**10-inch FPV quadcopter: product brief**

**Who needs it, and why**
- Drone integrators want a ready-to-fly aircraft, flown by its live nose-camera picture, that lifts their own battery and payload.
- They repair it in the field and want few kinds of spares.

**Targets**
- Payload: 4 kg, battery included.
- Thrust: 40 N from each rotor at full throttle, at up to 14,200 rpm.
- Mass: 750 g without battery.
- Outline over the turning 10-inch (254 mm) propellers: within 680 x 580 mm.
- Camera tilt: set by hand from level to at least 40 degrees up.
- After a crash, a bent corner of the frame is put right with hand tools, without soldering.
- Outdoor use in dry weather, in air up to 40 °C.

**What it must fit**
- Battery: six cells, 22.2 V nominal, 25.2 V full, XT90 connector (90 A lasting, 180 A for 3 s), held by 20 mm straps.
- Camera: 28 mm class, M2 side screws.
- Replacement propellers: 5 mm bore, hubs 6 to 10 mm high.
- Replacement control boards: M3 on a 30.5 mm square. Video transmitter: M3 on a 20 mm square.
- Ground equipment: 915 MHz control, 5.8 GHz video with an SMA antenna.

**Volume and cost**
- 3,000 aircraft a year.
- Build cost of at most 350 dollars without battery.

**Making it**
- We have a general machine shop with sheet-metal work, plastics moulding, printing and electronics assembly. Regular suppliers cast, forge, heat-treat, plate and wind coils.
- Frame parts are made in house, so that spares keep pace with damage. We do not cut carbon-fibre laminate.

The designer's answer:

**What the aircraft has to carry**

At the mass target the aircraft flies at 4.75 kg, which weighs 47 N, so a loaded hover takes about 12 N a rotor. The frame has to stand the worse case of 40 N on all four. The thrust is then 160 / 4.75 = 34 N for each kilogram, and the 4 kg load presses on its plate with 135 N.

**Where the rotors go**

The outline would allow motors 426 x 326 mm apart. That puts each motor 268 mm from the centre, against 217 mm for a tight layout. The arm's free length grows from 158 to 209 mm, and it bends 2.3 times as far. I go tight: front motors 357 mm apart, rear motors 330 mm, and 265 mm between front and rear. Front and rear discs clear each other by 10.8 mm, and the swept outline is 611 x 519 mm. The discs leave 103 mm between them in front and 76 mm behind, so a 58 mm wide top deck fits between them with the battery on top.

One plate with integral arms would save screws, but a single bent arm would scrap it. I use four separate arms, clamped between a long main plate and a small clamp plate. A top plate stands on eight 35 mm standoffs. The boards, camera and radios sit between the decks.

**An arm that is light and stiff without carbon**

Carbon laminate is out, so I take 7075-T6 aluminium (71.7 GPa, yield about 500 MPa). A solid 7 mm arm would be stiff enough, but it carries about 35 g more in its span than the arm I choose. A solid strip of the lighter arm's mass would be about 2.6 mm thick and 12 times softer. So I keep the 7 mm depth and cut ten slots through from side to side, 13.3 x 5 mm each. They leave 1 mm flanges joined by 1 mm posts.

At the mean width of 19.5 mm, I = 19.5 x (7³ - 5³) / 12 = 354 mm⁴, so EI = 25.4 N m². At 40 N, 158.5 mm from the first screw, the motor rises F L³ / 3EI = 2.1 mm and tilts 1.1 degrees. The flanges' bending between posts adds about 0.2 mm. The highest stress is at the inmost slot: 54 MPa from overall bending and 38 MPa from the flanges bending between posts.

The root holes lie at the same places from the motor at every corner, so one arm serves all four when it is turned over for the other hand. The cost aim settles this: one part at 12,000 a year and one spare to stock.

**Carrying the bending across the body**

A front rotor's moment at the centreline is 40 N x 178.5 mm = 7.1 N m. The main plate (3 mm) and clamp plate (2 mm) have the arms between them, so their mid-planes are 9.5 mm apart and the couple is 750 N. Each plate crosses the body unbroken by two bars. The main plate's are 6 x 3 mm, at 42 MPa in compression, and the clamp plate's are 8 x 2 mm, at 47 MPa in tension. Stress rises near the holes; I estimate 70 MPa at worst.

Both plates are 6061-T6, which yields at 276 MPa. It is also soft enough for broaching nuts, so the arm screws go in from below with no loose nuts between the decks. All the frame plates are routed from sheet and anodised black. That needs no tooling, which suits 3,000 a year and the cost aim. Windows and blind pockets take out the metal that carries little.

**Driving a propeller directly**

A small geared motor would need a gearbox at each corner. A wide outer-rotor motor turns the propeller directly. I buy a wound 40 x 8 mm stator with 18 teeth, for 900 rpm per volt. It gives 9.55 / 900 = 0.0106 N m per ampere, so 65 A gives 0.69 N m against the 0.67 I allow at full throttle. At 14,200 rpm it generates 15.8 V, below the battery's 22.2 V. Hover needs about 0.2 N m, and the lasting rating is 0.35.

Around the stator run 24 magnets at a 0.25 mm gap, in a mild steel ring of 45.5 mm outside diameter. A vented 7075 bell carries the ring. A hardened stainless shaft runs in two 6 x 12 x 4 mm ball bearings, 12.5 mm apart between centres. Thrust goes from the shaft's end screw and washer into the lower inner ring, then through a step in the motor base into the arm.

The propellers are injection moulded in glass-filled nylon, 6,000 a year of each hand. A flange lock nut at 1.2 N m clamps each one with about 1.2 / (0.2 x 0.005) = 1,200 N. The bell's serrated seat holds 0.2 x 1,200 N x 6.5 mm = 1.6 N m when new, even by friction alone. The M5 thread starts 4 mm above the seat and the shaft ends 20 mm above it, so every hub from 6 to 10 mm takes its nut.

**More current than the plug allows**

Four motors at 65 A would draw 260 A, and the plug gives 90 A lasting and 180 A for 3 s. The flight controller must therefore limit battery current. A loaded hover at 130 Hz takes 4 x 0.2 x 815 = 650 W at the shafts, or 29 A before losses. I allow 61 A, inside the lasting 90 A.

The speed controller and flight controller stack on silicone grommets on the 30.5 mm square. Finned heat sinks lie on the upper transistors, in line with the flight. A 1,000 µF capacitor sits behind the speed controller on supple leads. The battery leads are tied down beside it, so the tie takes the pull of unplugging, and they rise through a notch in the tail.

Three 16 AWG leads run along the top of each arm under tape. The video transmitter's harness loops out past the left edge of the decks. A polyurethane mount pushed over the rear standoffs holds both antennas at the tail.

The camera hangs between two side plates on one M2 pivot screw a side. A second screw on each side runs in a curved slot, whose ends stop the tilt at 0 and 45 degrees.

**Putting it together, and taking an arm off**

Nuts go into the main plate first, then the stack screws and the transmitter. Arms, clamp plate and standoffs follow. Motors are built and balanced aside. Then come the leads, tail, boards and camera. The top plate slides on next, its notch passing round the soldered battery leads. Propellers go on after the direction test.

To change an arm, the user cuts the tape, takes out four motor screws and two root screws, and slackens the clamp plate. The motor stays on its leads. Changing a motor does need soldering.

**Check against the brief**

- Payload, 4 kg: not fully shown. Spread between the end standoffs, it puts about 77 MPa in the top plate's middle gap at full thrust, against a yield of 276. All on that 113 mm gap, 135 x 113 / 8 = 1,900 N mm gives about 215 MPa; gathered at mid-gap, twice that, which fails. Before release, the load must bear over the standoffs or the plate be thickened. The overhanging ends of the decks and flight are to be tested.
- Thrust, 40 N a rotor: one motor has the torque for about 10 s; the propeller is to be tested. All four at once: missed. They would need 4 x 0.67 x 1,487 = 4.0 kW at the shafts, and 180 A at 22.2 V is 4.0 kW before any loss. Thrust goes with power to the 2/3, so I expect about 40 x (180 / 260)^(2/3) = 31 N each for 3 s. Before release, the buyer must accept 31 N or allow a battery plug and leads rated for 260 A.
- Mass, 750 g: missed. Frame plates and arms 274 g, motors 344, propellers and nuts 68, fasteners and tail mount 89, camera 14, electronics 72: 861 g, plus about 55 g of wire. That is 166 g too much, over half the weight of the frame plates and arms, so trimming them won't cure it: the buyer must accept 916 g, with 3.5% more thrust needed to hover, before release.
- Outline: met, 611 x 519 mm of 680 x 580.
- Camera tilt: met, 0 to 45 degrees for 40.
- Bent corner put right without soldering: met, by changing the arm or clamp plate.
- Battery, straps, propeller hubs, boards and radios: met, with an XT90, 20 mm straps round the top plate, 5 mm shafts for 6 to 10 mm hubs, M3 at 30.5 and 20 mm, 915 MHz, and 5.8 GHz on SMA.
- Camera: met by the drawn one, 28 mm wide and 30 mm over its bosses; replacements have to be checked for these and a second M2 hole a side.
- Outdoors to 40 °C: to be tested. I expect the speed controller to run about 30 K above the air in flight. In still air it may overheat, so bench runs need a fan. Nothing is sealed against rain.
- Cost: not shown against 350 dollars; parts and hours must be priced before release. The single arm, routed sheet, bought stators and moulded propellers serve it.
- Frame made in house, few spares: our shop's methods and the single arm suit both; the hours for 3,000 aircraft a year have to be worked out.

Some weak spots stay open. The arm's first mode, about 63 Hz, lies below the 130 Hz of a hovering rotor, so the rotors pass through it as they spin up; their idle speed must be set above it. In a hard crash the clamp plate should yield first, at about 160 N a rotor; it comes off with its eight screws. There is no fuse, so the current limit depends on firmware settings, and a reset or new board could let 260 A through the plug. So the flight controller's program must refuse to arm until the 90 A and 180 A limits are set, which isn't in the model yet, and replacement boards must be loaded with the same program before use; a board without it has no such lock. The model below still has the 90 A battery plug and leads, not ones rated for 260 A. The motor leads cross above the main plate's strap slots, so the battery's straps go round the top plate, ahead of and behind the leads. All four propeller nuts have right-hand threads and rely on their nylon inserts. Those on the clockwise rotors can loosen as the hubs creep, so they must pass a hot running test or get left-hand threads. The soft tail mount lets the video antenna droop by an estimated 6 degrees in an 8 g manoeuvre.

design.py (build123d, millimetres) builds the pieces and their assembly, and ends with product, the parts list, where each made piece names the folder of its shop programs. Its other words: bodies: what moves as one, the first standing still; joins: how the copies of a body hold; joints: a tree, each at 0 in the pose drawn; holds_by: the pair that keeps a setting, or hand, or load; stops: copies that meet at the end of a range; cables: drawn only; order: each copy with the way it comes from, and how far; show: about six seconds of the product at work; in_place: wound, tied or threaded where it sits; carries: the load of its use; yearly: how many are made in a year; spec: the ratings, loads, sizes and flows of such a product; drives: what moves each axis; tools: tool points with their payload; balances: it walks, flies, swims or balances; tolerances: datums, sizes and fits that matter, by piece. Part 1 of 2:

FILE: design.py
"""10-inch FPV quadcopter. The nose points to +y; the origin lies on the floor under the board stack."""
from math import asin, cos, hypot, pi, radians, sin, tan

from build123d import *


CLAMP_T, ARM_T, MAIN_T, TOP_T, CHEEK_T = 2, 7, 3, 2, 2
STANDOFF_L, STANDOFF_D, STANDOFF_THREAD, KNURL_L = 35, 6, 8, 8
M2_CLEAR, M3_CLEAR, M4_CLEAR, M3_CORE, M4_CORE = 2.2, 3.2, 4.2, 2.5, 3.3
PRESS_NUT_HOLE, STACK_NUT_HOLE, STACK_NUT_H = 6.4, 4.2, 1.5  # for broaching nuts KF2-M4 and KF2-M3, which want 6.4 and 4.4 from their centres to an edge
NUT_SHANK_L, NUT_BITE = 1.5, 0.04
CLAMP_Z = 2.2  # it stands on the heads of the arm screws
ARM_Z = CLAMP_Z + CLAMP_T
MAIN_Z = ARM_Z + ARM_T
DECK_Z = MAIN_Z + MAIN_T
TOP_Z = DECK_Z + STANDOFF_L

BODY_HALF, EAR_R = 29, 6
END_X, NOSE_Y, TAIL_Y = BODY_HALF - EAR_R, 156, -160
MID_X, MID_Y = 18.5, 56.5
STANDOFFS = [(s * x, y) for x, y in ((END_X, NOSE_Y), (MID_X, MID_Y), (MID_X, -MID_Y), (END_X, TAIL_Y)) for s in (-1, 1)]
FORK_HALF, FORK_Y, FORK_RISE, FORK_ANGLE = 11.5, 120, 4.5, 58
NOTCH_HALF, NOTCH_Y = 12.5, -142.5
DIAMOND_X, DIAMOND_Y, DIAMOND_SIDE = 12.5, -87, 10.5
TIE_SLOT_Y, TIE_SLOT = -105, (11, 4)
HUB_HALF, HUB_FLARE, HUB_Y = 44.7, 2.8, 52.5  # the wide middle of the two lower plates
STRAP_X, STRAP_SLOT = 38, (5, 36)  # takes a 20 mm battery strap
WAIST_HALF, SHOULDER_HALF, CHIN_Y, STERN_Y = 19, 24, 152, -162.5
RIM, POCKET_R, SKIN = 2.5, 2.5, 0.8  # the ribbed undersides
SPINE_HALF, CROSS_RIB_HALF, CHEEK_SEAT = 2, 3.5, 3  # the top plate's ribs
# Both lower plates run unbroken from the left arm roots to the right ones: the upper is pressed and the lower pulled by the thrust.
CHORD_Y, CHORD_W, CLAMP_CHORD_W = 28, 6, 8  # their cross bars
RAIL_W, BAY_HALF, HUB_WINDOW_HALF, GUSSET_Y = 3, 13.5, 28.5, 46
STACK_LUG, VTX_LUG, NUT_SEAT = 4.5, 4, 6.4  # metal round the stack's nuts, the transmitter's screws and the arms' nuts
CAMERA_WINDOW, CAP_BAR = (25, 22, 4), 12

# ---- Arms: x runs outward from the body, the motor stands at 0
FRONT_MOTOR, FRONT_SWEEP = (178.5, 124), 32
REAR_MOTOR, REAR_SWEEP = (165, -140.5), 39.5
NECK_X, NECK_HALF, ROOT_X, ROOT_HALF = -23, 9, -150, 10.5
PAD_HALF, PAD_X, PAD_R, PAD_HOLE, PAD_VENT_D, PAD_VENT_AT = 14.5, -14, 13, 10, 4.2, 9
ROOT_HOLES = [(-158.5, 7), (-171, -8)]
ROOT_OUTLINE = [(-159, 13.5, 6), (-184, 5, 4), (-184, -3, 4), (-172, -15.5, 5), (-160, -10.5, 10)]
ARM_FLANGE, ARM_POST, ARM_SLOT_L, ARM_SLOT_R, ARM_SLOTS, FIRST_SLOT_X = 1, 1, 13.3, 2.1, 10, -18.6  # slots from side to side, between upright posts
ROOT_SLOTS = [(-160, 10, -1, 3), (-173.5, 15, 1, -4)]  # x, length, open side, y of the floor; the screws pass through solid metal
MOTOR_PCD = 19
WRAP_X, WRAP_W, WRAP_T = (-109, -66), 23, 0.3
SLEEVE_X, SLEEVE_L = -38, 14
LEAD_D, LEAD_PITCH = 2.4, 2.5  # 16 AWG silicone wire

# ---- Motor 4008, 18 teeth and 24 magnets; heights from the top of the arm. The can is the steel flux ring, and the stator fills it.
FOOT_D, FOOT_THREAD, SCALLOP_R, SCALLOP_AT = 25.5, 6, 7, 14.2
LOBE_TOP, TUBE_D, STEP_BORE, TUBE_TOP = 11, 14, 10.8, 17
BEARING_BORE, BEARING_D, BEARING_W, BEARING_SINK = 6, 12, 4, 0.5  # MR126ZZ
BALL_D, BALL_CIRCLE, BEARING_PRESS = 1.4, 8.6, 0.01  # a light seat that leaves the balls their play
STATOR_D, STATOR_BORE, STATOR_H, STATOR_Z, TEETH = 40, 24, 8, 6, 18
YOKE_D, TOOTH_W, SHOE_T, SLOT_MOUTH, END_TURN, KEY_H = 26.6, 2.1, 0.7, 1.6, 2, 0.8
AIR_GAP, MAGNETS, MAGNET_T, MAGNET_W, GLUE_LINE = 0.25, 24, 1.25, 4, 0.05
RING_BORE = STATOR_D + 2 * (AIR_GAP + MAGNET_T + GLUE_LINE)
CAN_D, RING_SEAT, RING_PRESS = 45.5, 3, 0.05  # the ring's wall takes half a pole's flux at under 1.9 T; its seat tightens as it warms
MAGNET_TOP = STATOR_Z + STATOR_H
RING_H = STATOR_H + RING_SEAT
FINGER_L, POCKET_W, SPIGOT_BORE = 1.5, MAGNET_W + 0.1, 40.9  # fingers on the bell's spigot space the magnets
BELL_TOP, BELL_SEAT_D, RIM_Z, RIM_CHAMFER = 22, 18, 18.8, 0.8
SERRATIONS, SERRATION_R, SERRATION_DEPTH = 20, 5.5, 0.3  # vee grooves that grip the propeller
CEILING_Z, CEILING_D = 18.3, 34
SPOKES, SPOKE_W, VENT_D, VENT_CORNER, VENT_Z = 5, 3.5, 39, 3, 19.1
SHAFT_D, PROP_SHAFT_D, COLLAR_D, SHAFT_TOP = 6, 5, 7.6, 42  # M5 propeller thread
SHAFT_PRESS, JOURNAL_PLAY, END_PLAY = 0.03, 0.005, 0.15  # the rotor slides into its bearings by hand
END_THREAD, THREAD_Z = 7, BELL_TOP + 4  # the nut clamps any hub from 5 high
SHAFT_Z = BEARING_SINK - END_PLAY
LEAD_IN, WASHER_T = 0.3, 0.5

# ---- Propeller 10 x 5 x 3
PROP_R, PROP_PITCH, BLADES, PROP_HUB_D, PROP_HUB_H, PROP_BORE = 127, 127, 3, 19, 10, 5.1
TIP_R, ROOT_FILLET = 4, 0.6
BLADE_TAIL, BLADE_CAMBER, BLADE_Z, ROOT_Z = 0.4, 0.04, 6.5, 4.7
ROOT_ANGLES = {7: 22, 19: 30}  # the blade has its full pitch from the next radius out
CORING_R, CORING_W, CORING_ARC, CORING_DEPTH = 6.1, 2.4, 62, 7.5  # between the blades, so that a rib stands behind each root
BLADE = [(7, 6.1, -6.1, 4.4), (19, 11.6, -11.8, 2.5), (31, 12.8, -12.8, 1.9), (43, 13.2, -12.8, 1.7), (55, 13.1, -12.5, 1.5), (67, 12.6, -11.8, 1.4),
         (79, 11.8, -10.7, 1.3), (91, 10.7, -9.3, 1.2), (103, 9.1, -7.4, 1.1), (115, 7, -5.2, 1), (PROP_R, 4.6, -3, 0.9)]  # radius, leading edge, trailing edge, thickness
FLANGE_NUT = (8, 11.8, 7.1)  # DIN 6926 M5: flats, flange, height; the flange keeps the nylon under 15 MPa
DRAFT, SHUT_DRAFT = 1, 3  # the second where the mould halves shut on each other

# name, place, direction of the arm, hand (1 anticlockwise from above), first blade, first spoke
ROTORS = [("front left", (-FRONT_MOTOR[0], FRONT_MOTOR[1]), 180 - FRONT_SWEEP, -1, 39, 103),
          ("front right", FRONT_MOTOR, FRONT_SWEEP, 1, 28, 79),
          ("rear right", REAR_MOTOR, -REAR_SWEEP, -1, -1, 152),
          ("rear left", (-REAR_MOTOR[0], REAR_MOTOR[1]), 180 + REAR_SWEEP, 1, -29, 0)]

# ---- Board stack on the standard 30.5 mm square
STACK_PITCH, BOARD_T, BOARD_HOLE, BOARD_R, NUT_H = 30.5, 1.6, 4, 3, 2.4
GROMMET_D, GROMMET_FLANGE = 6, 3  # as the lock nuts squeeze them
GROMMET_H = 2 * GROMMET_FLANGE + BOARD_T
ESC_Z = DECK_Z + STACK_NUT_H + GROMMET_FLANGE
SPACER_H = 3  # keeps the two boards' sockets and plugs apart
FC_Z = ESC_Z + GROMMET_H + SPACER_H
PAD_Z = ESC_Z + BOARD_T
ESC_HALF, ESC_FRONT, ESC_BACK, ESC_TAB_HALF, ESC_TAB_Y = 32.5, 26, -26, 17, -46.5
PHASE_X, PHASE_PITCH, PHASE_HOLE = 29.5, 8, 1.8
PHASE_Y = [(k - 2.5) * PHASE_PITCH for k in range(6)]
BATTERY_PAD_X, BATTERY_PAD_Y, BATTERY_HOLE = 10.5, -41, 4
FET_X, FET_SIZE = 23, (6.7, 5.2, 1)  # a transistor above and below the board at each phase pad
SINK_W, SINK_L, SINK_H, SINK_BASE, FIN_T, FINS, SINK_PAD_T = 7.6, 46, 5.5, 1, 0.9, 3, 1.5
CAP_PAD_PITCH, CAP_HOLE, CAP_PAD_Y, CAP_LEAD_D = 5, 1.3, -44, 2.2  # 18 AWG silicone wire
CAP_D, CAP_L, CAP_PITCH, CAP_LEG, CAP_STUB, CAP_Y = 16, 25, 7.5, 0.8, 3, -58
CAP_TAPE_T, TAPE_T, TIE_W, TIE_T, TIE_Y = 1, 1, 2.5, 1, -65
CAP_Z = DECK_Z + CAP_TAPE_T + CAP_D / 2
FC_SIZE, FC_SOCKET_X, VTX_SOCKET_X = (42, 42), 6, 6.5
STACK = [(i * STACK_PITCH / 2, j * STACK_PITCH / 2) for i in (-1, 1) for j in (-1, 1)]

# ---- Camera, 28 mm size, between two tabbed plates
CAMERA_Y, CAMERA_Z, CAMERA_TILT, CAMERA_RANGE = 136, DECK_Z + STANDOFF_L / 2, 10, 45
CAMERA_BAY, CAMERA_BODY, CAMERA_BOARD_T, LOCK_R = 30, (28, 10, 24), 1, 8
LENS = [(10.5, 13.5), (8.5, 15.5), (9.5, 22)]  # radius, and where it ends ahead of the pivot
TAB_Y, TAB_L, TAB_PLAY, CHEEK_L = 138, 11, 0.1, 21
TAB_SLOT, CHEEK_NIP = (TAB_L - 0.5, CHEEK_T + 2 * TAB_PLAY), 0.04  # each plate nips the shoulders by this much
CHEEK_X = (CAMERA_BAY + CHEEK_T) / 2

# ---- Radios and tail
VTX_Y, VTX_SIZE, VTX_PITCH = -100, (30, 30, 8), 20  # standard 20 mm square
VTX_HOLES = [(i * VTX_PITCH / 2, VTX_Y + j * VTX_PITCH / 2) for i in (-1, 1) for j in (-1, 1)]
RX_Y, RX_SIZE = -148, (18, 11, 3.5)
MOUNT_H, SLEEVE_D, MOUNT_WALL, TOWER_HALF, TOWER_BACK, TOWER_FRONT = 14, 9.5, 2.2, 11.8, -7.4, 6
DIPOLE_Y, DIPOLE_SPAN, DIPOLE_BARREL, DIPOLE_STUB = -11.2, 207, (5, 28), 3.5
DIPOLE_Z = DIPOLE_BARREL[0] / 2  # flush with the foot of its saddles, so that the ties bear on it
SADDLE_X, SADDLE_W, SADDLE_WALL, MOUNT_GRIP = 9.5, 8, 2, 0.2
SADDLE_H, SADDLE_BACK = DIPOLE_BARREL[0] + SADDLE_WALL, DIPOLE_Y - DIPOLE_BARREL[0] / 2 - SADDLE_WALL
AERIAL_RISE, AERIAL_L, AERIAL_CAP, AERIAL_STALK = 40, 89, (25, 19), 5
SMA_D, SMA_HOLE, SMA_AF, SMA_L, SMA_FLANGE, SMA_SCREW_X = 6.35, 6.4, 8, 10, (16, 6, 2), 6  # two-hole SMA flange socket, 1/4-36
LUG_T, LUG_R, LUG_Z, AERIAL_GAP = 3, 5.5, 19.4, 2.5
SOCKET = Plane(origin=(0, 0, LUG_Z), x_dir=(1, 0, 0), z_dir=(0, -cos(radians(AERIAL_RISE)), sin(radians(AERIAL_RISE))))
PLUG_AT, PLUG_YAW, PLUG_LEAN = (-6.5, -152, 57), 25, 28
PLUG_SIZE, PLUG_CAP_L, PLUG_PITCH, BATTERY_LEAD_D = (22, 10, 21), 13, 11, 5.5  # XT90 on 10 AWG wire
PLUG_KEY = (5, 1, 1.5)  # a tongue of the housing on each broad side, which locates the cap
TIE_HALF = CAP_D / 2 + BATTERY_LEAD_D

UP = (Align.CENTER, Align.CENTER, Align.MIN)
DOWN = (Align.CENTER, Align.CENTER, Align.MAX)


def rounded(corners, plane=Plane.XY):
    """A polygon through corners (x, y, radius)."""
    with BuildSketch(plane) as sketch:
        with BuildLine():
            Polyline([c[:2] for c in corners], close=True)
        make_face()
        for x, y, radius in corners:
            if radius:
                fillet(sketch.vertices().sort_by_distance((x, y, 0))[0], radius)
    return sketch.sketch


def mirrored(half):
    """The corners of a right half, and those of the left."""
    return half + [(-x, y, r) for x, y, r in reversed(half) if x]


def fore_and_aft(front):
    """The corners ahead of y = 0, and those behind it."""
    return front + [(x, -y, r) for x, y, r in reversed(front)]


def turned(points):
    """The section (radius, z) of a round piece."""
    with BuildSketch(Plane.XZ) as sketch:
        with BuildLine():
            Polyline(points, close=True)
        make_face()
    return sketch.sketch


def arm_place(rotor):
    """One arm serves all four corners: it is turned over under the clockwise rotors."""
    _, (x, y), angle, hand, *_ = rotor
    return Pos(x, y, ARM_Z + (ARM_T if hand < 0 else 0)) * Rot(0, 0, angle) * Rot(180 if hand < 0 else 0, 0, 0)


def motor_place(rotor, angle=None):
    return Pos(*rotor[1], MAIN_Z) * Rot(0, 0, rotor[2] if angle is None else angle)


def arm_half(x):
    return NECK_HALF + (ROOT_HALF - NECK_HALF) * (x - NECK_X) / (ROOT_X - NECK_X)


ARM_SCREWS = [tuple((arm_place(rotor) * Pos(*hole)).position)[:2] for rotor in ROTORS for hole in ROOT_HOLES]
MOTOR_HOLES = [(MOTOR_PCD / 2 * cos(radians(a)), MOTOR_PCD / 2 * sin(radians(a))) for a in (45, 135, 225, 315)]
ARM_SLOT_X = [FIRST_SLOT_X - k * (ARM_SLOT_L + ARM_POST) for k in range(ARM_SLOTS)]
FORK_TIP_Y = NOSE_Y + EAR_R / tan(radians(90 - FORK_ANGLE) / 2)


# ================================================================ frame
def top_plate_pockets():
    """Three on each side of the spine; the standoffs and the camera plates bear on the full thickness."""
    outer, near, far = BODY_HALF - RIM, MID_Y - CROSS_RIB_HALF, MID_Y + CROSS_RIB_HALF
    prong, ear, slot_x, slot_half = CHEEK_X + CHEEK_SEAT, EAR_R - 1, TIE_SLOT[0] / 2 + RIM, TIE_SLOT[1] / 2 + RIM
    front = [(SPINE_HALF, far), (outer, far), (outer, NOSE_Y - ear), (prong, NOSE_Y - ear), (prong, FORK_Y + RIM), (SPINE_HALF, FORK_Y - RIM)]
    middle = [(SPINE_HALF, -near), (outer, -near), (outer, near), (SPINE_HALF, near)]
    rear = [(outer, -far), (SPINE_HALF, -far), (SPINE_HALF, TIE_SLOT_Y + slot_half), (slot_x, TIE_SLOT_Y + slot_half), (slot_x, TIE_SLOT_Y - slot_half),
            (SPINE_HALF, TIE_SLOT_Y - slot_half), (SPINE_HALF, NOTCH_Y + RIM), (NOTCH_HALF + RIM, NOTCH_Y + RIM), (NOTCH_HALF + RIM, TAIL_Y + ear), (outer, TAIL_Y + ear)]
    return [rounded([(side * x, y, POCKET_R) for x, y in pocket]) for side in (-1, 1) for pocket in (front, middle, rear)]


def make_top_plate():
    flare_y = FORK_TIP_Y - (BODY_HALF - FORK_HALF) * tan(radians(FORK_ANGLE))
    outline = mirrored([(0, FORK_Y, 18), (FORK_HALF, FORK_Y + FORK_RISE, 2), (FORK_HALF, flare_y, 5), (BODY_HALF, FORK_TIP_Y, EAR_R),
                        (BODY_HALF, TAIL_Y - EAR_R, EAR_R), (NOTCH_HALF, TAIL_Y - EAR_R, EAR_R), (NOTCH_HALF, NOTCH_Y, 2)])
    with BuildPart() as plate:
        extrude(rounded(outline), TOP_T, dir=(0, 0, 1))
        with BuildSketch():
            with Locations((-DIAMOND_X, DIAMOND_Y), (DIAMOND_X, DIAMOND_Y)):
                RectangleRounded(DIAMOND_SIDE, DIAMOND_SIDE, 1, rotation=45)
            with Locations((0, TIE_SLOT_Y)):
                RectangleRounded(*TIE_SLOT, 1)
            with Locations((-CHEEK_X, TAB_Y), (CHEEK_X, TAB_Y)):
                SlotCenterToCenter(*TAB_SLOT, rotation=90)
            with Locations(*STANDOFFS):
                Circle(M4_CLEAR / 2)
        extrude(amount=TOP_T, mode=Mode.SUBTRACT)
        for pocket in top_plate_pockets():
            extrude(pocket, TOP_T - SKIN, dir=(0, 0, 1), mode=Mode.SUBTRACT)
    return plate.part


def main_plate_windows():
    """They lie under the top plate, and leave two rails, the cross bars, and a lug for each screw of the stack and the transmitter."""
    rail, inner, outer = WAIST_HALF - RAIL_W, CHORD_Y - CHORD_W / 2, CHORD_Y + CHORD_W / 2
    near, far, cap_front, nose = STACK_PITCH / 2 - STACK_LUG, STACK_PITCH / 2 + STACK_LUG, -TIE_Y - CAP_BAR / 2, TAB_Y - CAMERA_WINDOW[1] / 2 - RAIL_W
    hub = fore_and_aft([(near, inner, 3), (near, near, 4), (far, near, 4), (far, inner - 1, 2), (HUB_WINDOW_HALF, inner - 3, 2)])
    bay = [(BAY_HALF, cap_front, 4), (BAY_HALF, GUSSET_Y + 3, 4), (HUB_WINDOW_HALF, GUSSET_Y, 3), (HUB_WINDOW_HALF, outer + 4, 3), (BAY_HALF, outer, 20)]
    front = [(rail, nose, 4), (rail, cap_front + RAIL_W, 4)]
    lug = [(rail, VTX_LUG, 3), (VTX_PITCH / 2 - VTX_LUG, VTX_LUG, 3), (VTX_PITCH / 2 - VTX_LUG, -VTX_LUG, 3), (rail, -VTX_LUG, 3)]
    rear = [(rail, TIE_Y - CAP_BAR / 2, 4), *[(x, VTX_Y + k * VTX_PITCH / 2 + y, r) for k in (1, -1) for x, y, r in lug], (rail, NOTCH_Y, 4)]
    return [rounded(mirrored(half)) for half in (hub, bay, [(x, -y, r) for x, y, r in bay], front, rear)]


def main_plate_pockets():
    """Beside each strap slot, between the two nuts of each arm, and under the capacitor and the receiver."""
    spans = [(HUB_WINDOW_HALF - 2 * POCKET_R, STRAP_X - STRAP_SLOT[0] / 2 - RIM, -STRAP_SLOT[1] / 2, STRAP_SLOT[1] / 2)]
    nuts = sorted(y for x, y in ARM_SCREWS if x > 0)
    spans += [(HUB_WINDOW_HALF + RIM, HUB_HALF - RIM, back + NUT_SEAT, front - NUT_SEAT) for back, front in (nuts[:2], nuts[2:])]
    pockets = [[(x0, y0), (x1, y0), (x1, y1), (x0, y1)] for x0, x1, y0, y1 in spans]
    tail = [(WAIST_HALF - RAIL_W, NOTCH_Y - RIM), (END_X - 2, TAIL_Y + NUT_SEAT), (END_X - 8, STERN_Y + RIM)]
    cap = [(TIE_HALF - RIM, TIE_Y + CAP_BAR / 2 - RIM), (TIE_HALF - RIM, TIE_Y - CAP_BAR / 2 + RIM)]
    return ([rounded([(side * x, y, POCKET_R) for x, y in pocket]) for side in (-1, 1) for pocket in pockets]
            + [rounded(mirrored([(x, y, POCKET_R) for x, y in half])) for half in (tail, cap)])


def make_main_plate():
    outline = mirrored([(END_X - EAR_R - 5, CHIN_Y, 3), (END_X - 4, NOSE_Y + EAR_R, 4), (BODY_HALF, NOSE_Y + EAR_R, EAR_R), (BODY_HALF, CHIN_Y, 6),
                        (WAIST_HALF, TAB_Y - 16, 20), (WAIST_HALF, MID_Y + 14, 10), (SHOULDER_HALF, MID_Y + 4, 6), (BODY_HALF, HUB_Y, 3),
                        (HUB_HALF + HUB_FLARE, HUB_Y, 5), (HUB_HALF, STRAP_SLOT[1] / 2, 20), (HUB_HALF, -HUB_Y, 5), (BODY_HALF, -HUB_Y, 3),
                        (SHOULDER_HALF, -MID_Y - 4, 6), (WAIST_HALF, -MID_Y - 14, 10), (WAIST_HALF, NOTCH_Y, 10), (BODY_HALF, TAIL_Y + 4, 6),
                        (BODY_HALF, TAIL_Y - EAR_R, EAR_R), (END_X - 4, TAIL_Y - EAR_R, 3), (END_X - 8, STERN_Y, 3)])
    with BuildPart() as plate:
        extrude(rounded(outline), MAIN_T, dir=(0, 0, 1))
        with BuildSketch():
            add(main_plate_windows())
            with Locations((0, TAB_Y)):
                RectangleRounded(*CAMERA_WINDOW)
            with Locations((-STRAP_X, 0), (STRAP_X, 0)):
                RectangleRounded(*STRAP_SLOT, 2)
            with Locations((-CHEEK_X, TAB_Y), (CHEEK_X, TAB_Y)):
                SlotCenterToCenter(*TAB_SLOT, rotation=90)
            with Locations((-TIE_HALF - TIE_T / 2, TIE_Y), (TIE_HALF + TIE_T / 2, TIE_Y)):
                SlotCenterToCenter(TIE_W + 0.5, CHEEK_T + 2 * TAB_PLAY, rotation=90)
            for places, d in ((STANDOFFS, M4_CLEAR), (ARM_SCREWS, PRESS_NUT_HOLE), (STACK, STACK_NUT_HOLE), (VTX_HOLES, M3_CLEAR)):
                with Locations(*places):
                    Circle(d / 2)
        extrude(amount=MAIN_T, mode=Mode.SUBTRACT)
        for pocket in main_plate_pockets():
            extrude(pocket, MAIN_T - SKIN, dir=(0, 0, 1), mode=Mode.SUBTRACT)
    return plate.part


def make_clamp_plate():
    """A ring under the four arm roots; the battery strap passes through its window."""
    inner, outer, strap_x, strap_y = CHORD_Y - CLAMP_CHORD_W / 2, CHORD_Y + CLAMP_CHORD_W / 2, STRAP_X + STRAP_SLOT[0] / 2, STRAP_SLOT[1] / 2
    outline = mirrored([(HUB_WINDOW_HALF - 4, outer, 12), (HUB_HALF - 9, HUB_Y, 6), (HUB_HALF + HUB_FLARE, HUB_Y, 5), (HUB_HALF, strap_y, 20),
                        (HUB_HALF, -HUB_Y, 5), (HUB_HALF - 11, -HUB_Y, 6), (HUB_WINDOW_HALF - 4, -outer, 12)])
    with BuildPart() as plate:
        extrude(rounded(outline), CLAMP_T, dir=(0, 0, 1))
        with BuildSketch():
            add(rounded(mirrored(fore_and_aft([(HUB_WINDOW_HALF - 4, inner, 12), (strap_x, strap_y - 2, 4)]))))
            with Locations(*ARM_SCREWS):
                Circle(M4_CLEAR / 2)
        extrude(amount=CLAMP_T, mode=Mode.SUBTRACT)
    return plate.part


def make_arm():
    side = [(PAD_R, PAD_R - 1, PAD_R - 1.5), (PAD_X, PAD_HALF, 5), (NECK_X, NECK_HALF, 20), (ROOT_X, ROOT_HALF, 0)]
    with BuildPart() as arm:
        extrude(rounded(side + ROOT_OUTLINE + [(x, -y, r) for x, y, r in reversed(side[:-1])]), ARM_T, dir=(0, 0, 1))
        with BuildSketch():
            Circle(PAD_HOLE / 2)
            with Locations((-PAD_VENT_AT, 0)):
                Circle(PAD_VENT_D / 2)  # under the motor's inner air inlet
            with PolarLocations(SCALLOP_AT, 3, start_angle=-90, angular_range=270):
                Circle(SCALLOP_R)  # under the other three
            with Locations(*MOTOR_HOLES):
                Circle(M3_CLEAR / 2)
            with Locations(*ROOT_HOLES):
                Circle(M4_CLEAR / 2)
        extrude(amount=ARM_T, mode=Mode.SUBTRACT)
        with BuildSketch(Plane.XZ), Locations(*[(x, ARM_T / 2) for x in ARM_SLOT_X]):
            RectangleRounded(ARM_SLOT_L, ARM_T - 2 * ARM_FLANGE, ARM_SLOT_R)
        extrude(amount=PAD_HALF, both=True, mode=Mode.SUBTRACT)
        for x, length, open_side, floor in ROOT_SLOTS:
            with BuildSketch(Plane.XZ.offset(-floor)), Locations((x, ARM_T / 2)):
                RectangleRounded(length, ARM_T - 2 * ARM_FLANGE, ARM_SLOT_R)
            extrude(amount=2 * PAD_HALF, dir=(0, open_side, 0), mode=Mode.SUBTRACT)
    return arm.part


def make_camera_plate():
    """Flat, x toward the nose, the pivot at 0; the ends of the curved slot stop the tilt."""
    middle, half = TAB_Y - CAMERA_Y, STANDOFF_L / 2
    with BuildPart() as plate:
        with BuildSketch():
            with Locations((middle, 0)):
                RectangleRounded(CHEEK_L, STANDOFF_L + 2 * CHEEK_NIP, 1.5)
            with Locations((middle, half + TOP_T / 2)):
                Rectangle(TAB_L, TOP_T)
            with Locations((middle, -half - MAIN_T / 2)):
                Rectangle(TAB_L, MAIN_T)
            with Locations((middle, 0)), GridLocations(TAB_L + 2, STANDOFF_L + 2 * CHEEK_NIP, 2, 2):
                Circle(1, mode=Mode.SUBTRACT)  # reliefs at the roots of the tabs
            Circle(M2_CLEAR / 2, mode=Mode.SUBTRACT)
            SlotArc(Edge.make_circle(LOCK_R, start_angle=-90, end_angle=CAMERA_RANGE - 90), M2_CLEAR, mode=Mode.SUBTRACT)
            with Locations((middle, half / 2)):
                RectangleRounded(TAB_L + 2, 9, 3, mode=Mode.SUBTRACT)
        extrude(amount=CHEEK_T)
    return plate.part


def make_standoff():
    """Knurled at its upper end, so that it can be held while its screws are turned."""
    with BuildPart() as standoff:
        Cylinder(STANDOFF_D / 2, STANDOFF_L, align=UP)
        chamfer(standoff.edges().filter_by(GeomType.CIRCLE), LEAD_IN)
        Cylinder(M4_CORE / 2, STANDOFF_L, align=UP, mode=Mode.SUBTRACT)
        with Locations((0, 0, 0), (0, 0, STANDOFF_L - STANDOFF_THREAD)):
            Cylinder(2, STANDOFF_THREAD, align=UP, mode=Mode.SUBTRACT)  # M4
    return standoff.part


def tail_mount_body():
    """A tower under the slanted lug, a wing from it to each standoff, and two saddles, before any hollow."""
    with BuildPart() as mount:
        extrude(rounded(mirrored([(TOWER_HALF, TOWER_BACK, 0), (TOWER_HALF, TOWER_FRONT, 0)])), LUG_Z + 2 * LUG_R, taper=SHUT_DRAFT)
        split(bisect_by=SOCKET.offset(LUG_T / 2), keep=Keep.BOTTOM)
        split(bisect_by=Plane(SOCKET.from_local_coords((0, LUG_R, 0)), z_dir=SOCKET.y_dir), keep=Keep.BOTTOM)
        r = SLEEVE_D / 2
        wings = mirrored([(TOWER_HALF - 1, TOWER_BACK + 0.8, 0), (END_X + r, 0.5 - r, r - 0.5), (END_X + r, r - 0.3, r - 0.5), (TOWER_HALF - 1, TOWER_FRONT - 0.4, 0)])
        extrude(rounded(wings), MOUNT_H - 1, taper=DRAFT)
        with BuildSketch(), Locations((-SADDLE_X, SADDLE_BACK), (SADDLE_X, SADDLE_BACK)):
            RectangleRounded(SADDLE_W, TOWER_BACK + MOUNT_WALL - SADDLE_BACK, 0.8, align=(Align.CENTER, Align.MIN))
        extrude(amount=SADDLE_H, taper=SHUT_DRAFT)
    return mount.part


def tail_mount_cell():
    """The room under the lug; it is open toward the nose."""
    half, back = TOWER_HALF - MOUNT_WALL, TOWER_BACK + MOUNT_WALL + 0.8
    with BuildPart() as cell:
        extrude(rounded(mirrored([(half, back, 0), (half, 3 * TOWER_FRONT, 0)])), LUG_Z + 2 * LUG_R, taper=SHUT_DRAFT)
        split(bisect_by=SOCKET.offset(-LUG_T / 2), keep=Keep.BOTTOM)
    return cell.part


def make_tail_mount():
    """A box that slides over the two rear standoffs, carries the antenna socket, and saddles the dipole from above."""
    with BuildPart() as mount:
        add(tail_mount_body())
        add(tail_mount_cell(), mode=Mode.SUBTRACT)
        with Locations(SOCKET):
            Cylinder(SMA_HOLE / 2, LUG_T, mode=Mode.SUBTRACT)
            with GridLocations(2 * SMA_SCREW_X, 0, 2, 1):
                Cylinder(M2_CLEAR / 2, LUG_T, mode=Mode.SUBTRACT)
        with Locations((-END_X, 0), (END_X, 0)):
            Cylinder((STANDOFF_D - MOUNT_GRIP) / 2, MOUNT_H, align=UP, mode=Mode.SUBTRACT)
        with BuildSketch(), GridLocations(TOWER_HALF + END_X - SLEEVE_D / 2, 0, 2, 1):
            RectangleRounded(END_X - SLEEVE_D / 2 - TOWER_HALF, SLEEVE_D - 1.5 * MOUNT_WALL, 1)
        extrude(amount=MOUNT_H, taper=DRAFT, mode=Mode.SUBTRACT)
        with BuildSketch(Plane.YZ), Locations((DIPOLE_Y, 0)):
            SlotCenterToCenter(2 * DIPOLE_Z, DIPOLE_BARREL[0] - MOUNT_GRIP, rotation=90)
        extrude(amount=END_X, both=True, mode=Mode.SUBTRACT)
        with BuildSketch(), Locations((0, DIPOLE_Y + DIPOLE_Z + TIE_T / 2 - 0.15)), GridLocations(2 * SADDLE_X, 0, 2, 1):
            Rectangle(TIE_W + 0.7, TIE_T + 0.6)  # the ties pass down here
        extrude(amount=SADDLE_H, taper=DRAFT, mode=Mode.SUBTRACT)
        notch = mirrored([(DIPOLE_STUB / 2 + 0.3, DIPOLE_Z + DIPOLE_STUB / 2 + 0.5, 1.5), (DIPOLE_STUB / 2 + 0.6, 0, 0)])
        extrude(rounded(notch, Plane.XZ), -TOWER_BACK, dir=(0, -1, 0), mode=Mode.SUBTRACT)
    return mount.part


# ================================================================ motor
STATOR_SEAT_R = (STATOR_BORE - 0.03) / 2
BASE_OUTSIDE = [(TUBE_D / 2 - LEAD_IN, TUBE_TOP), (TUBE_D / 2, TUBE_TOP - LEAD_IN), (TUBE_D / 2, LOBE_TOP), (STATOR_SEAT_R - LEAD_IN, LOBE_TOP),
                (STATOR_SEAT_R, LOBE_TOP - LEAD_IN), (STATOR_SEAT_R, STATOR_Z), (FOOT_D / 2, STATOR_Z), (FOOT_D / 2, 0)]
SEAT_R, LOWER_STEP, UPPER_STEP = (BEARING_D - BEARING_PRESS) / 2, BEARING_SINK + BEARING_W, TUBE_TOP - BEARING_W
BASE_INSIDE = [(SEAT_R + LEAD_IN, 0), (SEAT_R, LEAD_IN), (SEAT_R, LOWER_STEP), (STEP_BORE / 2, LOWER_STEP), (STEP_BORE / 2, UPPER_STEP),
               (SEAT_R, UPPER_STEP), (SEAT_R, TUBE_TOP - LEAD_IN), (SEAT_R + LEAD_IN, TUBE_TOP)]
RING_TOP, RING_SEAT_R, FINGER_Z = STATOR_Z + RING_H, (RING_BORE + RING_PRESS) / 2, MAGNET_TOP - FINGER_L
BELL_CROWN = [(BELL_SEAT_D / 2, BELL_TOP), (VENT_D / 2, VENT_Z), (CAN_D / 2 - RIM_CHAMFER, RIM_Z), (CAN_D / 2, RIM_Z - RIM_CHAMFER)]
BELL_SPIGOT = [(RING_SEAT_R - LEAD_IN, FINGER_Z), (RING_SEAT_R, FINGER_Z + LEAD_IN), (RING_SEAT_R, RING_TOP), (CAN_D / 2, RING_TOP)]
BELL_INSIDE = [(SPIGOT_BORE / 2, FINGER_Z), (SPIGOT_BORE / 2, RING_TOP + 0.3), (CEILING_D / 2, CEILING_Z),
               (SHAFT_D / 2 + LEAD_IN, CEILING_Z), (SHAFT_D / 2, CEILING_Z + LEAD_IN), (SHAFT_D / 2, BELL_TOP)]
JOURNAL_R, SHAFT_SEAT_R, SHAFT_SEAT_TOP = (SHAFT_D - JOURNAL_PLAY) / 2, (SHAFT_D + SHAFT_PRESS) / 2, BELL_TOP - 0.2
SHAFT_OUTSIDE = [(JOURNAL_R - LEAD_IN, SHAFT_Z), (JOURNAL_R, SHAFT_Z + LEAD_IN), (JOURNAL_R, TUBE_TOP), (COLLAR_D / 2, TUBE_TOP), (COLLAR_D / 2, CEILING_Z),
                 (SHAFT_SEAT_R, CEILING_Z), (SHAFT_SEAT_R, SHAFT_SEAT_TOP - 0.5), (PROP_SHAFT_D / 2, SHAFT_SEAT_TOP),
                 (PROP_SHAFT_D / 2, SHAFT_TOP - 0.5), (PROP_SHAFT_D / 2 - 0.5, SHAFT_TOP)]


def make_motor_base():
    """A bearing tube with four lobes, which carry the stator and take the screws."""
    with BuildPart() as base:
        revolve(turned(BASE_OUTSIDE + BASE_INSIDE), Axis.Z)
        with PolarLocations(SCALLOP_AT, 4):
            Cylinder(SCALLOP_R, LOBE_TOP, align=UP, mode=Mode.SUBTRACT)  # air ways; the leads leave by one, which also keys the stator
        with Locations(*MOTOR_HOLES):
            Cylinder(M3_CORE / 2, LOBE_TOP, align=UP, mode=Mode.SUBTRACT)
            Cylinder(1.5, FOOT_THREAD, align=UP, mode=Mode.SUBTRACT)  # M3
    return base.part


def bell_vents():
    with BuildSketch(Plane.XY.offset(RING_TOP)) as vents:
        Circle(VENT_D / 2)
        Circle(BELL_SEAT_D / 2, mode=Mode.SUBTRACT)
        with PolarLocations(VENT_D / 4, SPOKES):
            Rectangle(VENT_D / 2 + 2, SPOKE_W, mode=Mode.SUBTRACT)
        fillet(vents.vertices(), VENT_CORNER)
    return vents.sketch


def make_bell():
    with BuildPart() as groove:
        with BuildSketch(Plane.YZ):
            Polygon((0, -SERRATION_DEPTH), (SERRATION_DEPTH, 0), (-SERRATION_DEPTH, 0), align=None)
        extrude(amount=BELL_SEAT_D / 2 + 2 - SERRATION_R)
        Cone(0, SERRATION_DEPTH, SERRATION_DEPTH, align=DOWN)
    with BuildPart() as bell:
        revolve(turned(BELL_CROWN + BELL_SPIGOT[::-1] + BELL_INSIDE), Axis.Z)
        extrude(bell_vents(), BELL_TOP - RING_TOP, mode=Mode.SUBTRACT)
        with Locations((0, 0, MAGNET_TOP)), PolarLocations(RING_SEAT_R - 1, MAGNETS):
            Box(3, POCKET_W, FINGER_L, align=DOWN, mode=Mode.SUBTRACT)  # each magnet stops on its pocket's floor
        with Locations((0, 0, BELL_TOP)), PolarLocations(SERRATION_R, SERRATIONS):
            add(groove.part, mode=Mode.SUBTRACT)
    return bell.part


def make_flux_ring():
    with BuildPart() as ring:
        Cylinder(CAN_D / 2, RING_H, align=UP)
        Cylinder(RING_BORE / 2, RING_H, align=UP, mode=Mode.SUBTRACT)
        chamfer(ring.edges().filter_by(GeomType.CIRCLE).group_by(SortBy.RADIUS)[0].sort_by(Axis.Z)[-1], LEAD_IN)
    return ring.part


def make_shaft():
    with BuildPart() as shaft:
        revolve(turned([(0, SHAFT_Z), *SHAFT_OUTSIDE, (0, SHAFT_TOP)]), Axis.Z)
        Cylinder(M3_CORE / 2, SHAFT_TOP, align=UP, mode=Mode.SUBTRACT)
        with Locations((0, 0, SHAFT_Z)):
            Cylinder(1.5, END_THREAD, align=UP, mode=Mode.SUBTRACT)  # M3
    return shaft.part


def make_stator():
    with BuildSketch() as key:  # on the side of the leads, in one of the base's air ways
        with Locations((-SCALLOP_AT, 0)):
            Circle(SCALLOP_R - GLUE_LINE)
        Circle(STATOR_BORE / 2 + KEY_H, mode=Mode.INTERSECT)
        Circle(STATOR_BORE / 2 - KEY_H, mode=Mode.SUBTRACT)
        Rectangle(STATOR_D, 1.4 * SCALLOP_R, mode=Mode.SUBTRACT)
    with BuildPart() as stator:
        with BuildSketch():
            Circle(STATOR_D / 2)
            Circle(STATOR_D / 2 - SHOE_T, mode=Mode.SUBTRACT)
            with PolarLocations(STATOR_D / 2, TEETH, start_angle=180 / TEETH):
                Rectangle(4 * SHOE_T, SLOT_MOUTH, mode=Mode.SUBTRACT)
            with PolarLocations((STATOR_D - SHOE_T) / 4, TEETH):
                Rectangle((STATOR_D - SHOE_T) / 2, TOOTH_W)
            Circle(YOKE_D / 2)
            Circle(STATOR_BORE / 2, mode=Mode.SUBTRACT)
            add(key.sketch)
        extrude(amount=STATOR_H)
    return stator.part


def make_winding():
    """A coil on each tooth, and the crossovers that link them under the stack."""
    inner, outer = YOKE_D / 2 + 0.3, STATOR_D / 2 - SHOE_T - 0.5
    with BuildPart() as coil:
        for x in (inner, outer):
            with BuildSketch(Plane.YZ.offset(x)), Locations((0, STATOR_H / 2)):
                RectangleRounded(2 * x * tan(pi / TEETH) - 0.8, STATOR_H + 2 * END_TURN, END_TURN - 0.2)
        loft(ruled=True)
        Box(STATOR_D, TOOTH_W, STATOR_H, align=UP, mode=Mode.SUBTRACT)
    with BuildPart() as winding:
        with PolarLocations(0, TEETH):
            add(coil.part)
        revolve(turned([(inner + 0.5, -0.4), (inner + 1.5, -0.4), (inner + 1.5, -1.4), (inner + 0.5, -1.4)]), Axis.Z)
    return winding.part


def make_magnet():
    with BuildPart() as magnet:
        with BuildSketch():
            Circle(RING_BORE / 2 - GLUE_LINE)
            Circle(STATOR_D / 2 + AIR_GAP, mode=Mode.SUBTRACT)
            Rectangle(RING_BORE, MAGNET_W, align=(Align.MIN, Align.CENTER), mode=Mode.INTERSECT)
        extrude(amount=STATOR_H)
    return magnet.part


def make_tube(outside, bore, height):
    with BuildPart() as tube:
        Cylinder(outside / 2, height, align=UP)
        Cylinder(bore / 2, height, align=UP, mode=Mode.SUBTRACT)
    return tube.part


def make_bearing_outer():
    """The outer ring with its balls and shields, which stand back from the faces."""
    r, shield = BEARING_D / 2, BEARING_D / 2 - 0.8
    with BuildPart() as ring:
        revolve(turned([(r, 0), (r, BEARING_W), (shield, BEARING_W), (shield, BEARING_W - 0.3), (COLLAR_D / 2 + 0.03, BEARING_W - 0.3),
                        (COLLAR_D / 2 + 0.03, 0.3), (shield, 0.3), (shield, 0)]), Axis.Z)
        with Locations((0, 0, BEARING_W / 2)):
            Torus(BALL_CIRCLE / 2, BALL_D / 2)  # the row of balls
    return ring.part


def make_bearing_inner():
    with BuildPart() as ring:
        add(make_tube(COLLAR_D, BEARING_BORE, BEARING_W))
        with Locations((0, 0, BEARING_W / 2)):
            Torus(BALL_CIRCLE / 2, BALL_D / 2 + 0.02, mode=Mode.SUBTRACT)
    return ring.part


# ================================================================ propellers
def blade_line(row, hand, side):
    """Points across a blade from its round nose to its thin tail: its back (side 1) or its face (-1)."""
    r, lead, trail, thick = row
    chord = lead - trail
    slope = tan(radians(ROOT_ANGLES[r])) if r in ROOT_ANGLES else PROP_PITCH / (2 * pi * r)
    middle = ROOT_Z if r < PROP_HUB_D / 2 else BLADE_Z
    points = []
    for u in (k / 6 for k in range(7)):
        s = u * u
        mean = middle + chord * (slope * (0.5 - s) + 4 * BLADE_CAMBER * s * (1 - s))
        deep = hypot(1, slope) * (2.6 * (thick - 0.6 * BLADE_TAIL) * u * (1 - s) + BLADE_TAIL * u)
        points.append((hand * (lead - s * chord), mean + side * deep / 2))
    return points


def propeller_blade(hand):
    with BuildPart() as blade:
        for row in BLADE:
            aerofoil = [Vector(p) for p in blade_line(row, hand, 1)[:0:-1] + blade_line(row, hand, -1)]
            with BuildSketch(Plane.YZ.offset(row[0])):
                with BuildLine():
                    add(Edge.make_spline(aerofoil, parameters=list(range(len(aerofoil)))))
                    Line(aerofoil[-1], aerofoil[0])
                make_face()
        loft()
        with BuildSketch(), Locations((PROP_R - TIP_R + 0.3, hand * (BLADE[-1][1] - TIP_R + 1.2))):
            Rectangle(2 * TIP_R, 2 * TIP_R, align=(Align.MIN, Align.MIN if hand > 0 else Align.MAX))
            Circle(TIP_R, mode=Mode.SUBTRACT)
        extrude(amount=PROP_HUB_H, mode=Mode.SUBTRACT)  # rounds the leading edge into the tip
    return blade.part


def make_propeller(hand):
    blade = propeller_blade(hand)
    with BuildPart() as propeller:
        with BuildSketch():
            Circle(PROP_HUB_D / 2)
        extrude(amount=PROP_HUB_H, taper=DRAFT)
        with PolarLocations(0, BLADES):
            add(blade)
        roots = [edge for edge in propeller.edges().filter_by(GeomType.BSPLINE) if hypot((edge @ 0.5).X, (edge @ 0.5).Y) < PROP_HUB_D / 2]
        fillet(roots, ROOT_FILLET)
        Cylinder(PROP_BORE / 2, PROP_HUB_H, align=UP, mode=Mode.SUBTRACT)
        with BuildSketch():
            with PolarLocations(0, BLADES, start_angle=180 / BLADES):
                SlotArc(Edge.make_circle(CORING_R, start_angle=-CORING_ARC / 2, end_angle=CORING_ARC / 2), CORING_W)
        extrude(amount=CORING_DEPTH, taper=DRAFT, mode=Mode.SUBTRACT)
    return propeller.part


def make_propeller_cw():
    return make_propeller(-1)


def make_propeller_ccw():
    return make_propeller(1)


# ================================================================ boards
ESC_OUTLINE = mirrored([(ESC_HALF, ESC_FRONT, BOARD_R), (ESC_HALF, ESC_BACK, BOARD_R), (ESC_TAB_HALF + 5, ESC_BACK, 2),
                        (ESC_TAB_HALF, ESC_BACK - 5, 2), (ESC_TAB_HALF, ESC_TAB_Y, 2)])


def make_speed_controller():
    with BuildPart() as board:
        extrude(rounded(ESC_OUTLINE), BOARD_T, dir=(0, 0, 1))
        with BuildSketch():
            with Locations(*STACK):
                Circle(BOARD_HOLE / 2)
            with Locations((-CAP_PAD_PITCH / 2, CAP_PAD_Y), (CAP_PAD_PITCH / 2, CAP_PAD_Y)):
                Circle(CAP_HOLE / 2)
            with Locations((-BATTERY_PAD_X, BATTERY_PAD_Y), (BATTERY_PAD_X, BATTERY_PAD_Y)):
                Circle(BATTERY_HOLE / 2)
            with Locations(*[(s * PHASE_X, y) for s in (-1, 1) for y in PHASE_Y]):
                Circle(PHASE_HOLE / 2)
        extrude(amount=BOARD_T, mode=Mode.SUBTRACT)
    return board.part


def sink_section():
    """The corners (x, z) of the heat sink's profile."""
    pitch, corners = (SINK_W - FIN_T) / (FINS - 1), []
    for k in range(FINS):
        x = SINK_W / 2 - k * pitch
        corners += [(x, SINK_BASE * (k > 0)), (x, SINK_H), (x - FIN_T, SINK_H), (x - FIN_T, SINK_BASE * (k < FINS - 1))]
    return corners


def make_heat_sink():
    """Lies along a row of transistors, its fins in the line of flight."""
    with BuildPart() as sink:
        extrude(rounded([(x, z, 0.4 * (z > 0)) for x, z in sink_section()], Plane.XZ), SINK_L / 2, both=True)
    return sink.part

def make_flight_controller():
    with BuildPart() as board:
        with BuildSketch():
            RectangleRounded(*FC_SIZE, BOARD_R)
            with Locations(*STACK):
                Circle(BOARD_HOLE / 2, mode=Mode.SUBTRACT)
        extrude(amount=BOARD_T)
    return board.part


# ================================================================ bought parts
def make_button_screw(d, length):
    """ISO 7380."""
    r, high, key = 0.95 * d, 0.55 * d, {3: 2, 4: 2.5}[d]
    with BuildPart() as screw:
        with BuildSketch(Plane.XZ):
            with BuildLine():
                Polyline((0.4 * d, high), (0, high), (0, -length), (0.38 * d, -length), (d / 2, 0.12 * d - length), (d / 2, 0), (r, 0), (r, 0.15 * high))
                RadiusArc((r, 0.15 * high), (0.4 * d, high), -1.1 * d)
            make_face()
        revolve(axis=Axis.Z)
        with BuildSketch(Plane.XY.offset(high)):
            RegularPolygon(key / 2, 6, major_radius=False)
        extrude(amount=-0.6 * high, mode=Mode.SUBTRACT)
    return screw.part


def make_camera_screw():
    """ISO 4762 M2 x 6."""
    with BuildPart() as screw:
        Cylinder(1.9, 2, align=UP)
        Cylinder(1, 6, align=DOWN)
        with BuildSketch(Plane.XY.offset(2)):
            RegularPolygon(0.75, 6, major_radius=False)
        extrude(amount=-1, mode=Mode.SUBTRACT)
    return screw.part


def make_nut(d, flats, high, overall=None):
    """A hexagon nut; with overall, one with a nylon insert."""
    with BuildPart() as nut:
        with BuildSketch():
            RegularPolygon(flats / 2, 6, major_radius=False)
        extrude(amount=high)
        revolve(turned([(0, 0), (flats / 2, 0), (0.6 * flats, 0.06 * flats), (0.6 * flats, high - 0.06 * flats), (flats / 2, high), (0, high)]), Axis.Z, mode=Mode.INTERSECT)
        if overall:
            Cylinder(0.47 * flats, overall, align=UP)
            fillet(nut.edges().sort_by(Axis.Z)[-1], 0.07 * flats)
        Cylinder(d / 2, overall or high, align=UP, mode=Mode.SUBTRACT)
    return nut.part


def make_flange_nut():
    flats, flange, high = FLANGE_NUT
    with BuildPart() as nut:
        add(make_nut(PROP_SHAFT_D, flats, 5.2, high))
        revolve(turned([(flats / 2 - 0.5, 0), (flange / 2, 0), (flange / 2, 1), (flats / 2 - 0.5, 1.8)]), Axis.Z)
    return nut.part


def make_press_nut(d, hole, outside, high):
    """The knurled shank cuts its own splines, 0.2 deep, in the hole's wall; it is drawn plain"""
    r = (hole + NUT_BITE) / 2
    with BuildPart() as nut:
        revolve(turned([(d / 2, -NUT_SHANK_L), (r - LEAD_IN, -NUT_SHANK_L), (r, LEAD_IN - NUT_SHANK_L), (r, 0), (outside / 2, 0), (outside / 2, high - LEAD_IN),
                        (outside / 2 - LEAD_IN, high), (d / 2, high)]), Axis.Z)
    return nut.part


def make_sink_pad():
    """As it is pressed over its six transistors."""
    with BuildPart() as pad:
        Box(SINK_W, SINK_L + 1, SINK_PAD_T, align=UP)
        with Locations(*[(0, y) for y in PHASE_Y]):
            Box(*FET_SIZE, align=UP, mode=Mode.SUBTRACT)
    return pad.part


def make_grommet():
    r, waist = GROMMET_D / 2, BOARD_HOLE / 2
    with BuildPart() as grommet:
        revolve(turned([(1.5, 0), (r, 0), (r, GROMMET_FLANGE), (waist, GROMMET_FLANGE), (waist, GROMMET_FLANGE + BOARD_T),
                        (r, GROMMET_FLANGE + BOARD_T), (r, GROMMET_H), (1.5, GROMMET_H)]), Axis.Z)
    return grommet.part


def make_block(width, length, height, radius):
    with BuildPart() as block:
        with BuildSketch():
            RectangleRounded(width, length, radius)
        extrude(amount=height)
    return block.part


def make_camera():
    """Looks along +y, the pivot at 0."""
    with BuildPart() as camera:
        with Locations((0, CAMERA_BOARD_T / 2, 0)):
            Box(CAMERA_BODY[0], CAMERA_BODY[1] - CAMERA_BOARD_T, CAMERA_BODY[2])
        fillet(camera.edges().filter_by(Axis.Y), 2)
        chamfer(camera.faces().sort_by(Axis.Y)[-1].edges(), 1)
        with Locations((0, 0, -LOCK_R / 2)):
            Box(CAMERA_BAY, 6, LOCK_R + 5)
        with Locations(Plane.XZ):
            for radius, end in LENS:
                with Locations((0, 0, -end)):
                    Cylinder(radius, end - max([0] + [e for _, e in LENS if e < end]), align=UP)
        chamfer(camera.edges().filter_by(GeomType.CIRCLE).sort_by(Axis.Y)[-1], 1)
        with Locations(Plane.XZ.offset(-LENS[-1][1])):
            Cylinder(7, 1, align=UP, mode=Mode.SUBTRACT)
        for side in (-1, 1):
            with Locations(Plane.YZ.offset(side * CAMERA_BAY / 2)), Locations((0, 0), (0, -LOCK_R)):
                Cylinder(1, 11, mode=Mode.SUBTRACT)  # M2
    return camera.part


def make_lens_glass():
    with BuildPart() as glass:
        with BuildSketch(Plane.XZ):
            with BuildLine():
                Polyline((0, 2), (0, 0), (7, 0), (7, 0.4))
                TangentArc((0, 2), (7, 0.4), tangent=(1, 0))
            make_face()
        revolve(axis=Axis.Z)
    return glass.part


def make_camera_socket():
    with BuildPart() as socket:
        Box(12, 5.5, 4)
        with Locations((0, -1, 0)):
            Box(10, 3.5, 2.4, mode=Mode.SUBTRACT)
        with Locations((2.5, 0, 2)):
            Box(1.5, 1.5, 2, mode=Mode.SUBTRACT)  # the latch's window
        with Locations((-0.5, 0, 2)):
            Box(0.6, 5.5, 0.8, mode=Mode.SUBTRACT)
    return socket.part


def make_transmitter():
    width, length, high = VTX_SIZE
    with BuildPart() as case:
        with BuildSketch():
            RectangleRounded(width, length, 3)
        extrude(amount=high)
        with Locations((0, 0, high)), GridLocations(3, 0, 5, 1):
            Box(1.6, length, 3, align=DOWN, mode=Mode.SUBTRACT)
        with GridLocations(VTX_PITCH, VTX_PITCH, 2, 2):
            Cylinder(1.5, high, align=UP, mode=Mode.SUBTRACT)  # M3
    return case.part


def make_capacitor():
    """Lies along -y from its sealed end. Its legs are cut short and take two supple leads, so the board floats free of it."""
    with BuildPart() as capacitor:
        with Locations(Plane.XZ):
            Cylinder(CAP_D / 2, CAP_L, align=UP)
        fillet(capacitor.edges().filter_by(GeomType.CIRCLE), 0.8)
        with Locations(Plane.XZ), GridLocations(CAP_PITCH, 0, 2, 1):
            Cylinder(CAP_LEG / 2, CAP_STUB, align=DOWN)
    return capacitor.part


def make_cable_tie():
    """Round the capacitor and both battery leads and through the main plate, from the plate's underside; it takes the pull of unplugging."""
    axis, slope = CAP_Z - MAIN_Z, asin((CAP_D - BATTERY_LEAD_D) / (CAP_D + BATTERY_LEAD_D))
    top = axis + CAP_D / 2
    with BuildPart() as tie:
        for grow, mode in ((TIE_T, Mode.ADD), (0, Mode.SUBTRACT)):
            large, small = CAP_D / 2 + grow, BATTERY_LEAD_D / 2 + grow
            corners = [(0, axis + large / cos(slope), large), (TIE_HALF + grow, axis + small * tan(pi / 4 - slope / 2), small), (TIE_HALF + grow, -grow, 0.3 + grow)]
            extrude(rounded(mirrored(corners), Plane.XZ), TIE_W / 2, both=True, mode=mode)
        with Locations((0, 0, top + 0.2)):
            Box(4.5, 4.5, 3.2, align=UP)
    return tie.part


def make_antenna_tie():
    """Through a saddle's slot, under the dipole's barrel and over the saddle; in the tail mount's frame."""
    front, lean = DIPOLE_Y + DIPOLE_Z, tan(radians(SHUT_DRAFT))
    with BuildPart() as tie:
        for grow, mode in ((TIE_T, Mode.ADD), (0, Mode.SUBTRACT)):
            corners = [(front + grow, -grow, DIPOLE_Z + grow), (front + grow, SADDLE_H + grow, 0.1 + grow),
                       (SADDLE_BACK + SADDLE_H * lean - grow, SADDLE_H + grow, 0.1 + grow), (SADDLE_BACK - grow, -grow, 0.1 + grow)]
            extrude(rounded(corners, Plane.YZ), TIE_W / 2, both=True, mode=mode)
        with Locations((0, DIPOLE_Y - 1, SADDLE_H + 0.2)):
            Box(4.5, 4.5, 3.2, align=UP)
    return tie.part


def make_wrap(x):
    """Tape round the arm and its three leads, in the motor's frame."""
    with BuildPart() as wrap:
        for grow, mode in ((WRAP_T, Mode.ADD), (0, Mode.SUBTRACT)):
            sections = []
            for at in (x - WRAP_W / 2, x + WRAP_W / 2):
                half = arm_half(at) + grow
                corners = mirrored([(LEAD_PITCH + LEAD_D / 2, LEAD_D + 0.1 + grow, 0), (half, grow, 0), (half, -ARM_T - grow, 0)])
                sections.append(rounded(corners, Plane.YZ.offset(at)))
            loft(sections, ruled=True, mode=mode)
    return wrap.part


def make_lead_sleeve():
    with BuildPart() as sleeve:
        with BuildSketch(Plane.YZ), Locations((0, LEAD_D / 2 + 0.35)):
            SlotCenterToCenter(2 * LEAD_PITCH, LEAD_D + 0.7)
            SlotCenterToCenter(2 * LEAD_PITCH, LEAD_D + 0.1, mode=Mode.SUBTRACT)
        extrude(amount=SLEEVE_L)
    return sleeve.part


def make_dipole():
    """T antenna along x; its cable leaves toward +y."""
    with BuildPart() as dipole:
        with Locations(Plane.YZ):
            Cylinder(1, DIPOLE_SPAN - 4)
            Cylinder(DIPOLE_BARREL[0] / 2, DIPOLE_BARREL[1])
            with Locations((0, 0, DIPOLE_SPAN / 2 - 8), (0, 0, 8 - DIPOLE_SPAN / 2)):
                Cylinder(2.6, 16)
        ends = dipole.edges().filter_by(GeomType.CIRCLE).sort_by(Axis.X)
        fillet([ends[0], ends[-1]], 2)
        with Locations(Plane.XZ):
            Cylinder(DIPOLE_STUB / 2, 8, align=DOWN)
    return dipole.part


def make_antenna_socket():
    """SMA flange socket; z = 0 is the face of its flange."""
    with BuildPart() as socket:
        with BuildSketch():
            SlotOverall(*SMA_FLANGE[:2])
            with GridLocations(2 * SMA_SCREW_X, 0, 2, 1):
                Circle(1, mode=Mode.SUBTRACT)  # M2
        extrude(amount=-SMA_FLANGE[2])
        Cylinder(2, 8, align=DOWN)
        Cylinder(SMA_D / 2, SMA_L, align=UP)
    return socket.part


def make_video_antenna():
    """From the mouth of its SMA plug."""
    r, cap_z, end = AERIAL_CAP[0] / 2, AERIAL_L - AERIAL_CAP[1] - 4, AERIAL_L - 4
    with BuildPart() as antenna:
        revolve(turned([(0, 0), (SMA_AF / 2 - 0.1, 0), (SMA_AF / 2 - 0.1, 11), (AERIAL_STALK / 2, 14), (AERIAL_STALK / 2, cap_z - 7), (4, cap_z - 6), (4.5, cap_z),
                        (r, cap_z), (r, end), (0, end)]), Axis.Z)
        fillet(antenna.edges().filter_by(GeomType.CIRCLE).sort_by(SortBy.RADIUS)[-2:], 2)
        with Locations((0, 0, end)):
            Cylinder(r - 2.5, 0.4, align=DOWN, mode=Mode.SUBTRACT)  # the lid lies below the cap's rim
        with BuildSketch():
            RegularPolygon(SMA_AF / 2, 6, major_radius=False)
        extrude(amount=7)
        Cylinder(SMA_D / 2, SMA_L - LUG_T - AERIAL_GAP, align=UP, mode=Mode.SUBTRACT)
    return antenna.part


def plug_outline(inset):
    """The keyed section of an XT90."""
    x, y = PLUG_SIZE[0] / 2 - inset, PLUG_SIZE[1] / 2 - inset
    return rounded([(x, y, 0.5), (3 - x, y, 0.5), (-x, y - 2.5, 0.5), (-x, 2.5 - y, 0.5), (3 - x, -y, 0.5), (x, -y, 0.5)])


def make_battery_plug():
    with BuildPart() as plug:
        extrude(plug_outline(0), PLUG_SIZE[2], dir=(0, 0, 1))
        extrude(Pos(0, 0, PLUG_SIZE[2]) * plug_outline(1), 11, dir=(0, 0, -1), mode=Mode.SUBTRACT)
        with GridLocations(PLUG_PITCH, 0, 2, 1):
            Cylinder(2.25, PLUG_SIZE[2], align=UP, mode=Mode.SUBTRACT)
        with GridLocations(0, PLUG_SIZE[1] - PLUG_KEY[1], 1, 2):
            Box(*PLUG_KEY, align=DOWN)
        with Locations((0, 0, 2)), GridLocations(PLUG_SIZE[0], 0, 2, 1):
            Box(1.2, PLUG_SIZE[1] / 2 - 0.5, 4)  # grips
    return plug.part


def make_plug_pin():
    with BuildPart() as pin:
        Cylinder(2.25, PLUG_SIZE[2] - 1, align=UP)
        fillet(pin.edges().sort_by(Axis.Z)[-1], 1)
        with Locations((0, 0, PLUG_SIZE[2])):
            Box(0.6, 5, 8, align=DOWN, mode=Mode.SUBTRACT)
    return pin.part


def make_plug_cap():
    with BuildPart() as cap:
        with BuildSketch():
            RectangleRounded(PLUG_SIZE[0] - 3, PLUG_SIZE[1] - 1.5, 3)
        with BuildSketch(Plane.XY.offset(PLUG_CAP_L)):
            RectangleRounded(*PLUG_SIZE[:2], 2)
        loft(ruled=True)
        with GridLocations(PLUG_PITCH, 0, 2, 1):
            Cylinder(BATTERY_LEAD_D / 2 + 0.1, PLUG_CAP_L, align=UP, mode=Mode.SUBTRACT)
        with Locations((0, 0, PLUG_CAP_L)), GridLocations(0, PLUG_SIZE[1] - PLUG_KEY[1], 1, 2):
            Box(*PLUG_KEY, align=DOWN, mode=Mode.SUBTRACT)
    return cap.part


# ================================================================ places
FLIP = Rot(180, 0, 0)
CAMERA = Pos(0, CAMERA_Y, CAMERA_Z) * Rot(CAMERA_TILT, 0, 0)
CAMERA_SOCKET = (-5, -CAMERA_BODY[1] / 2 - 2.75, 7)
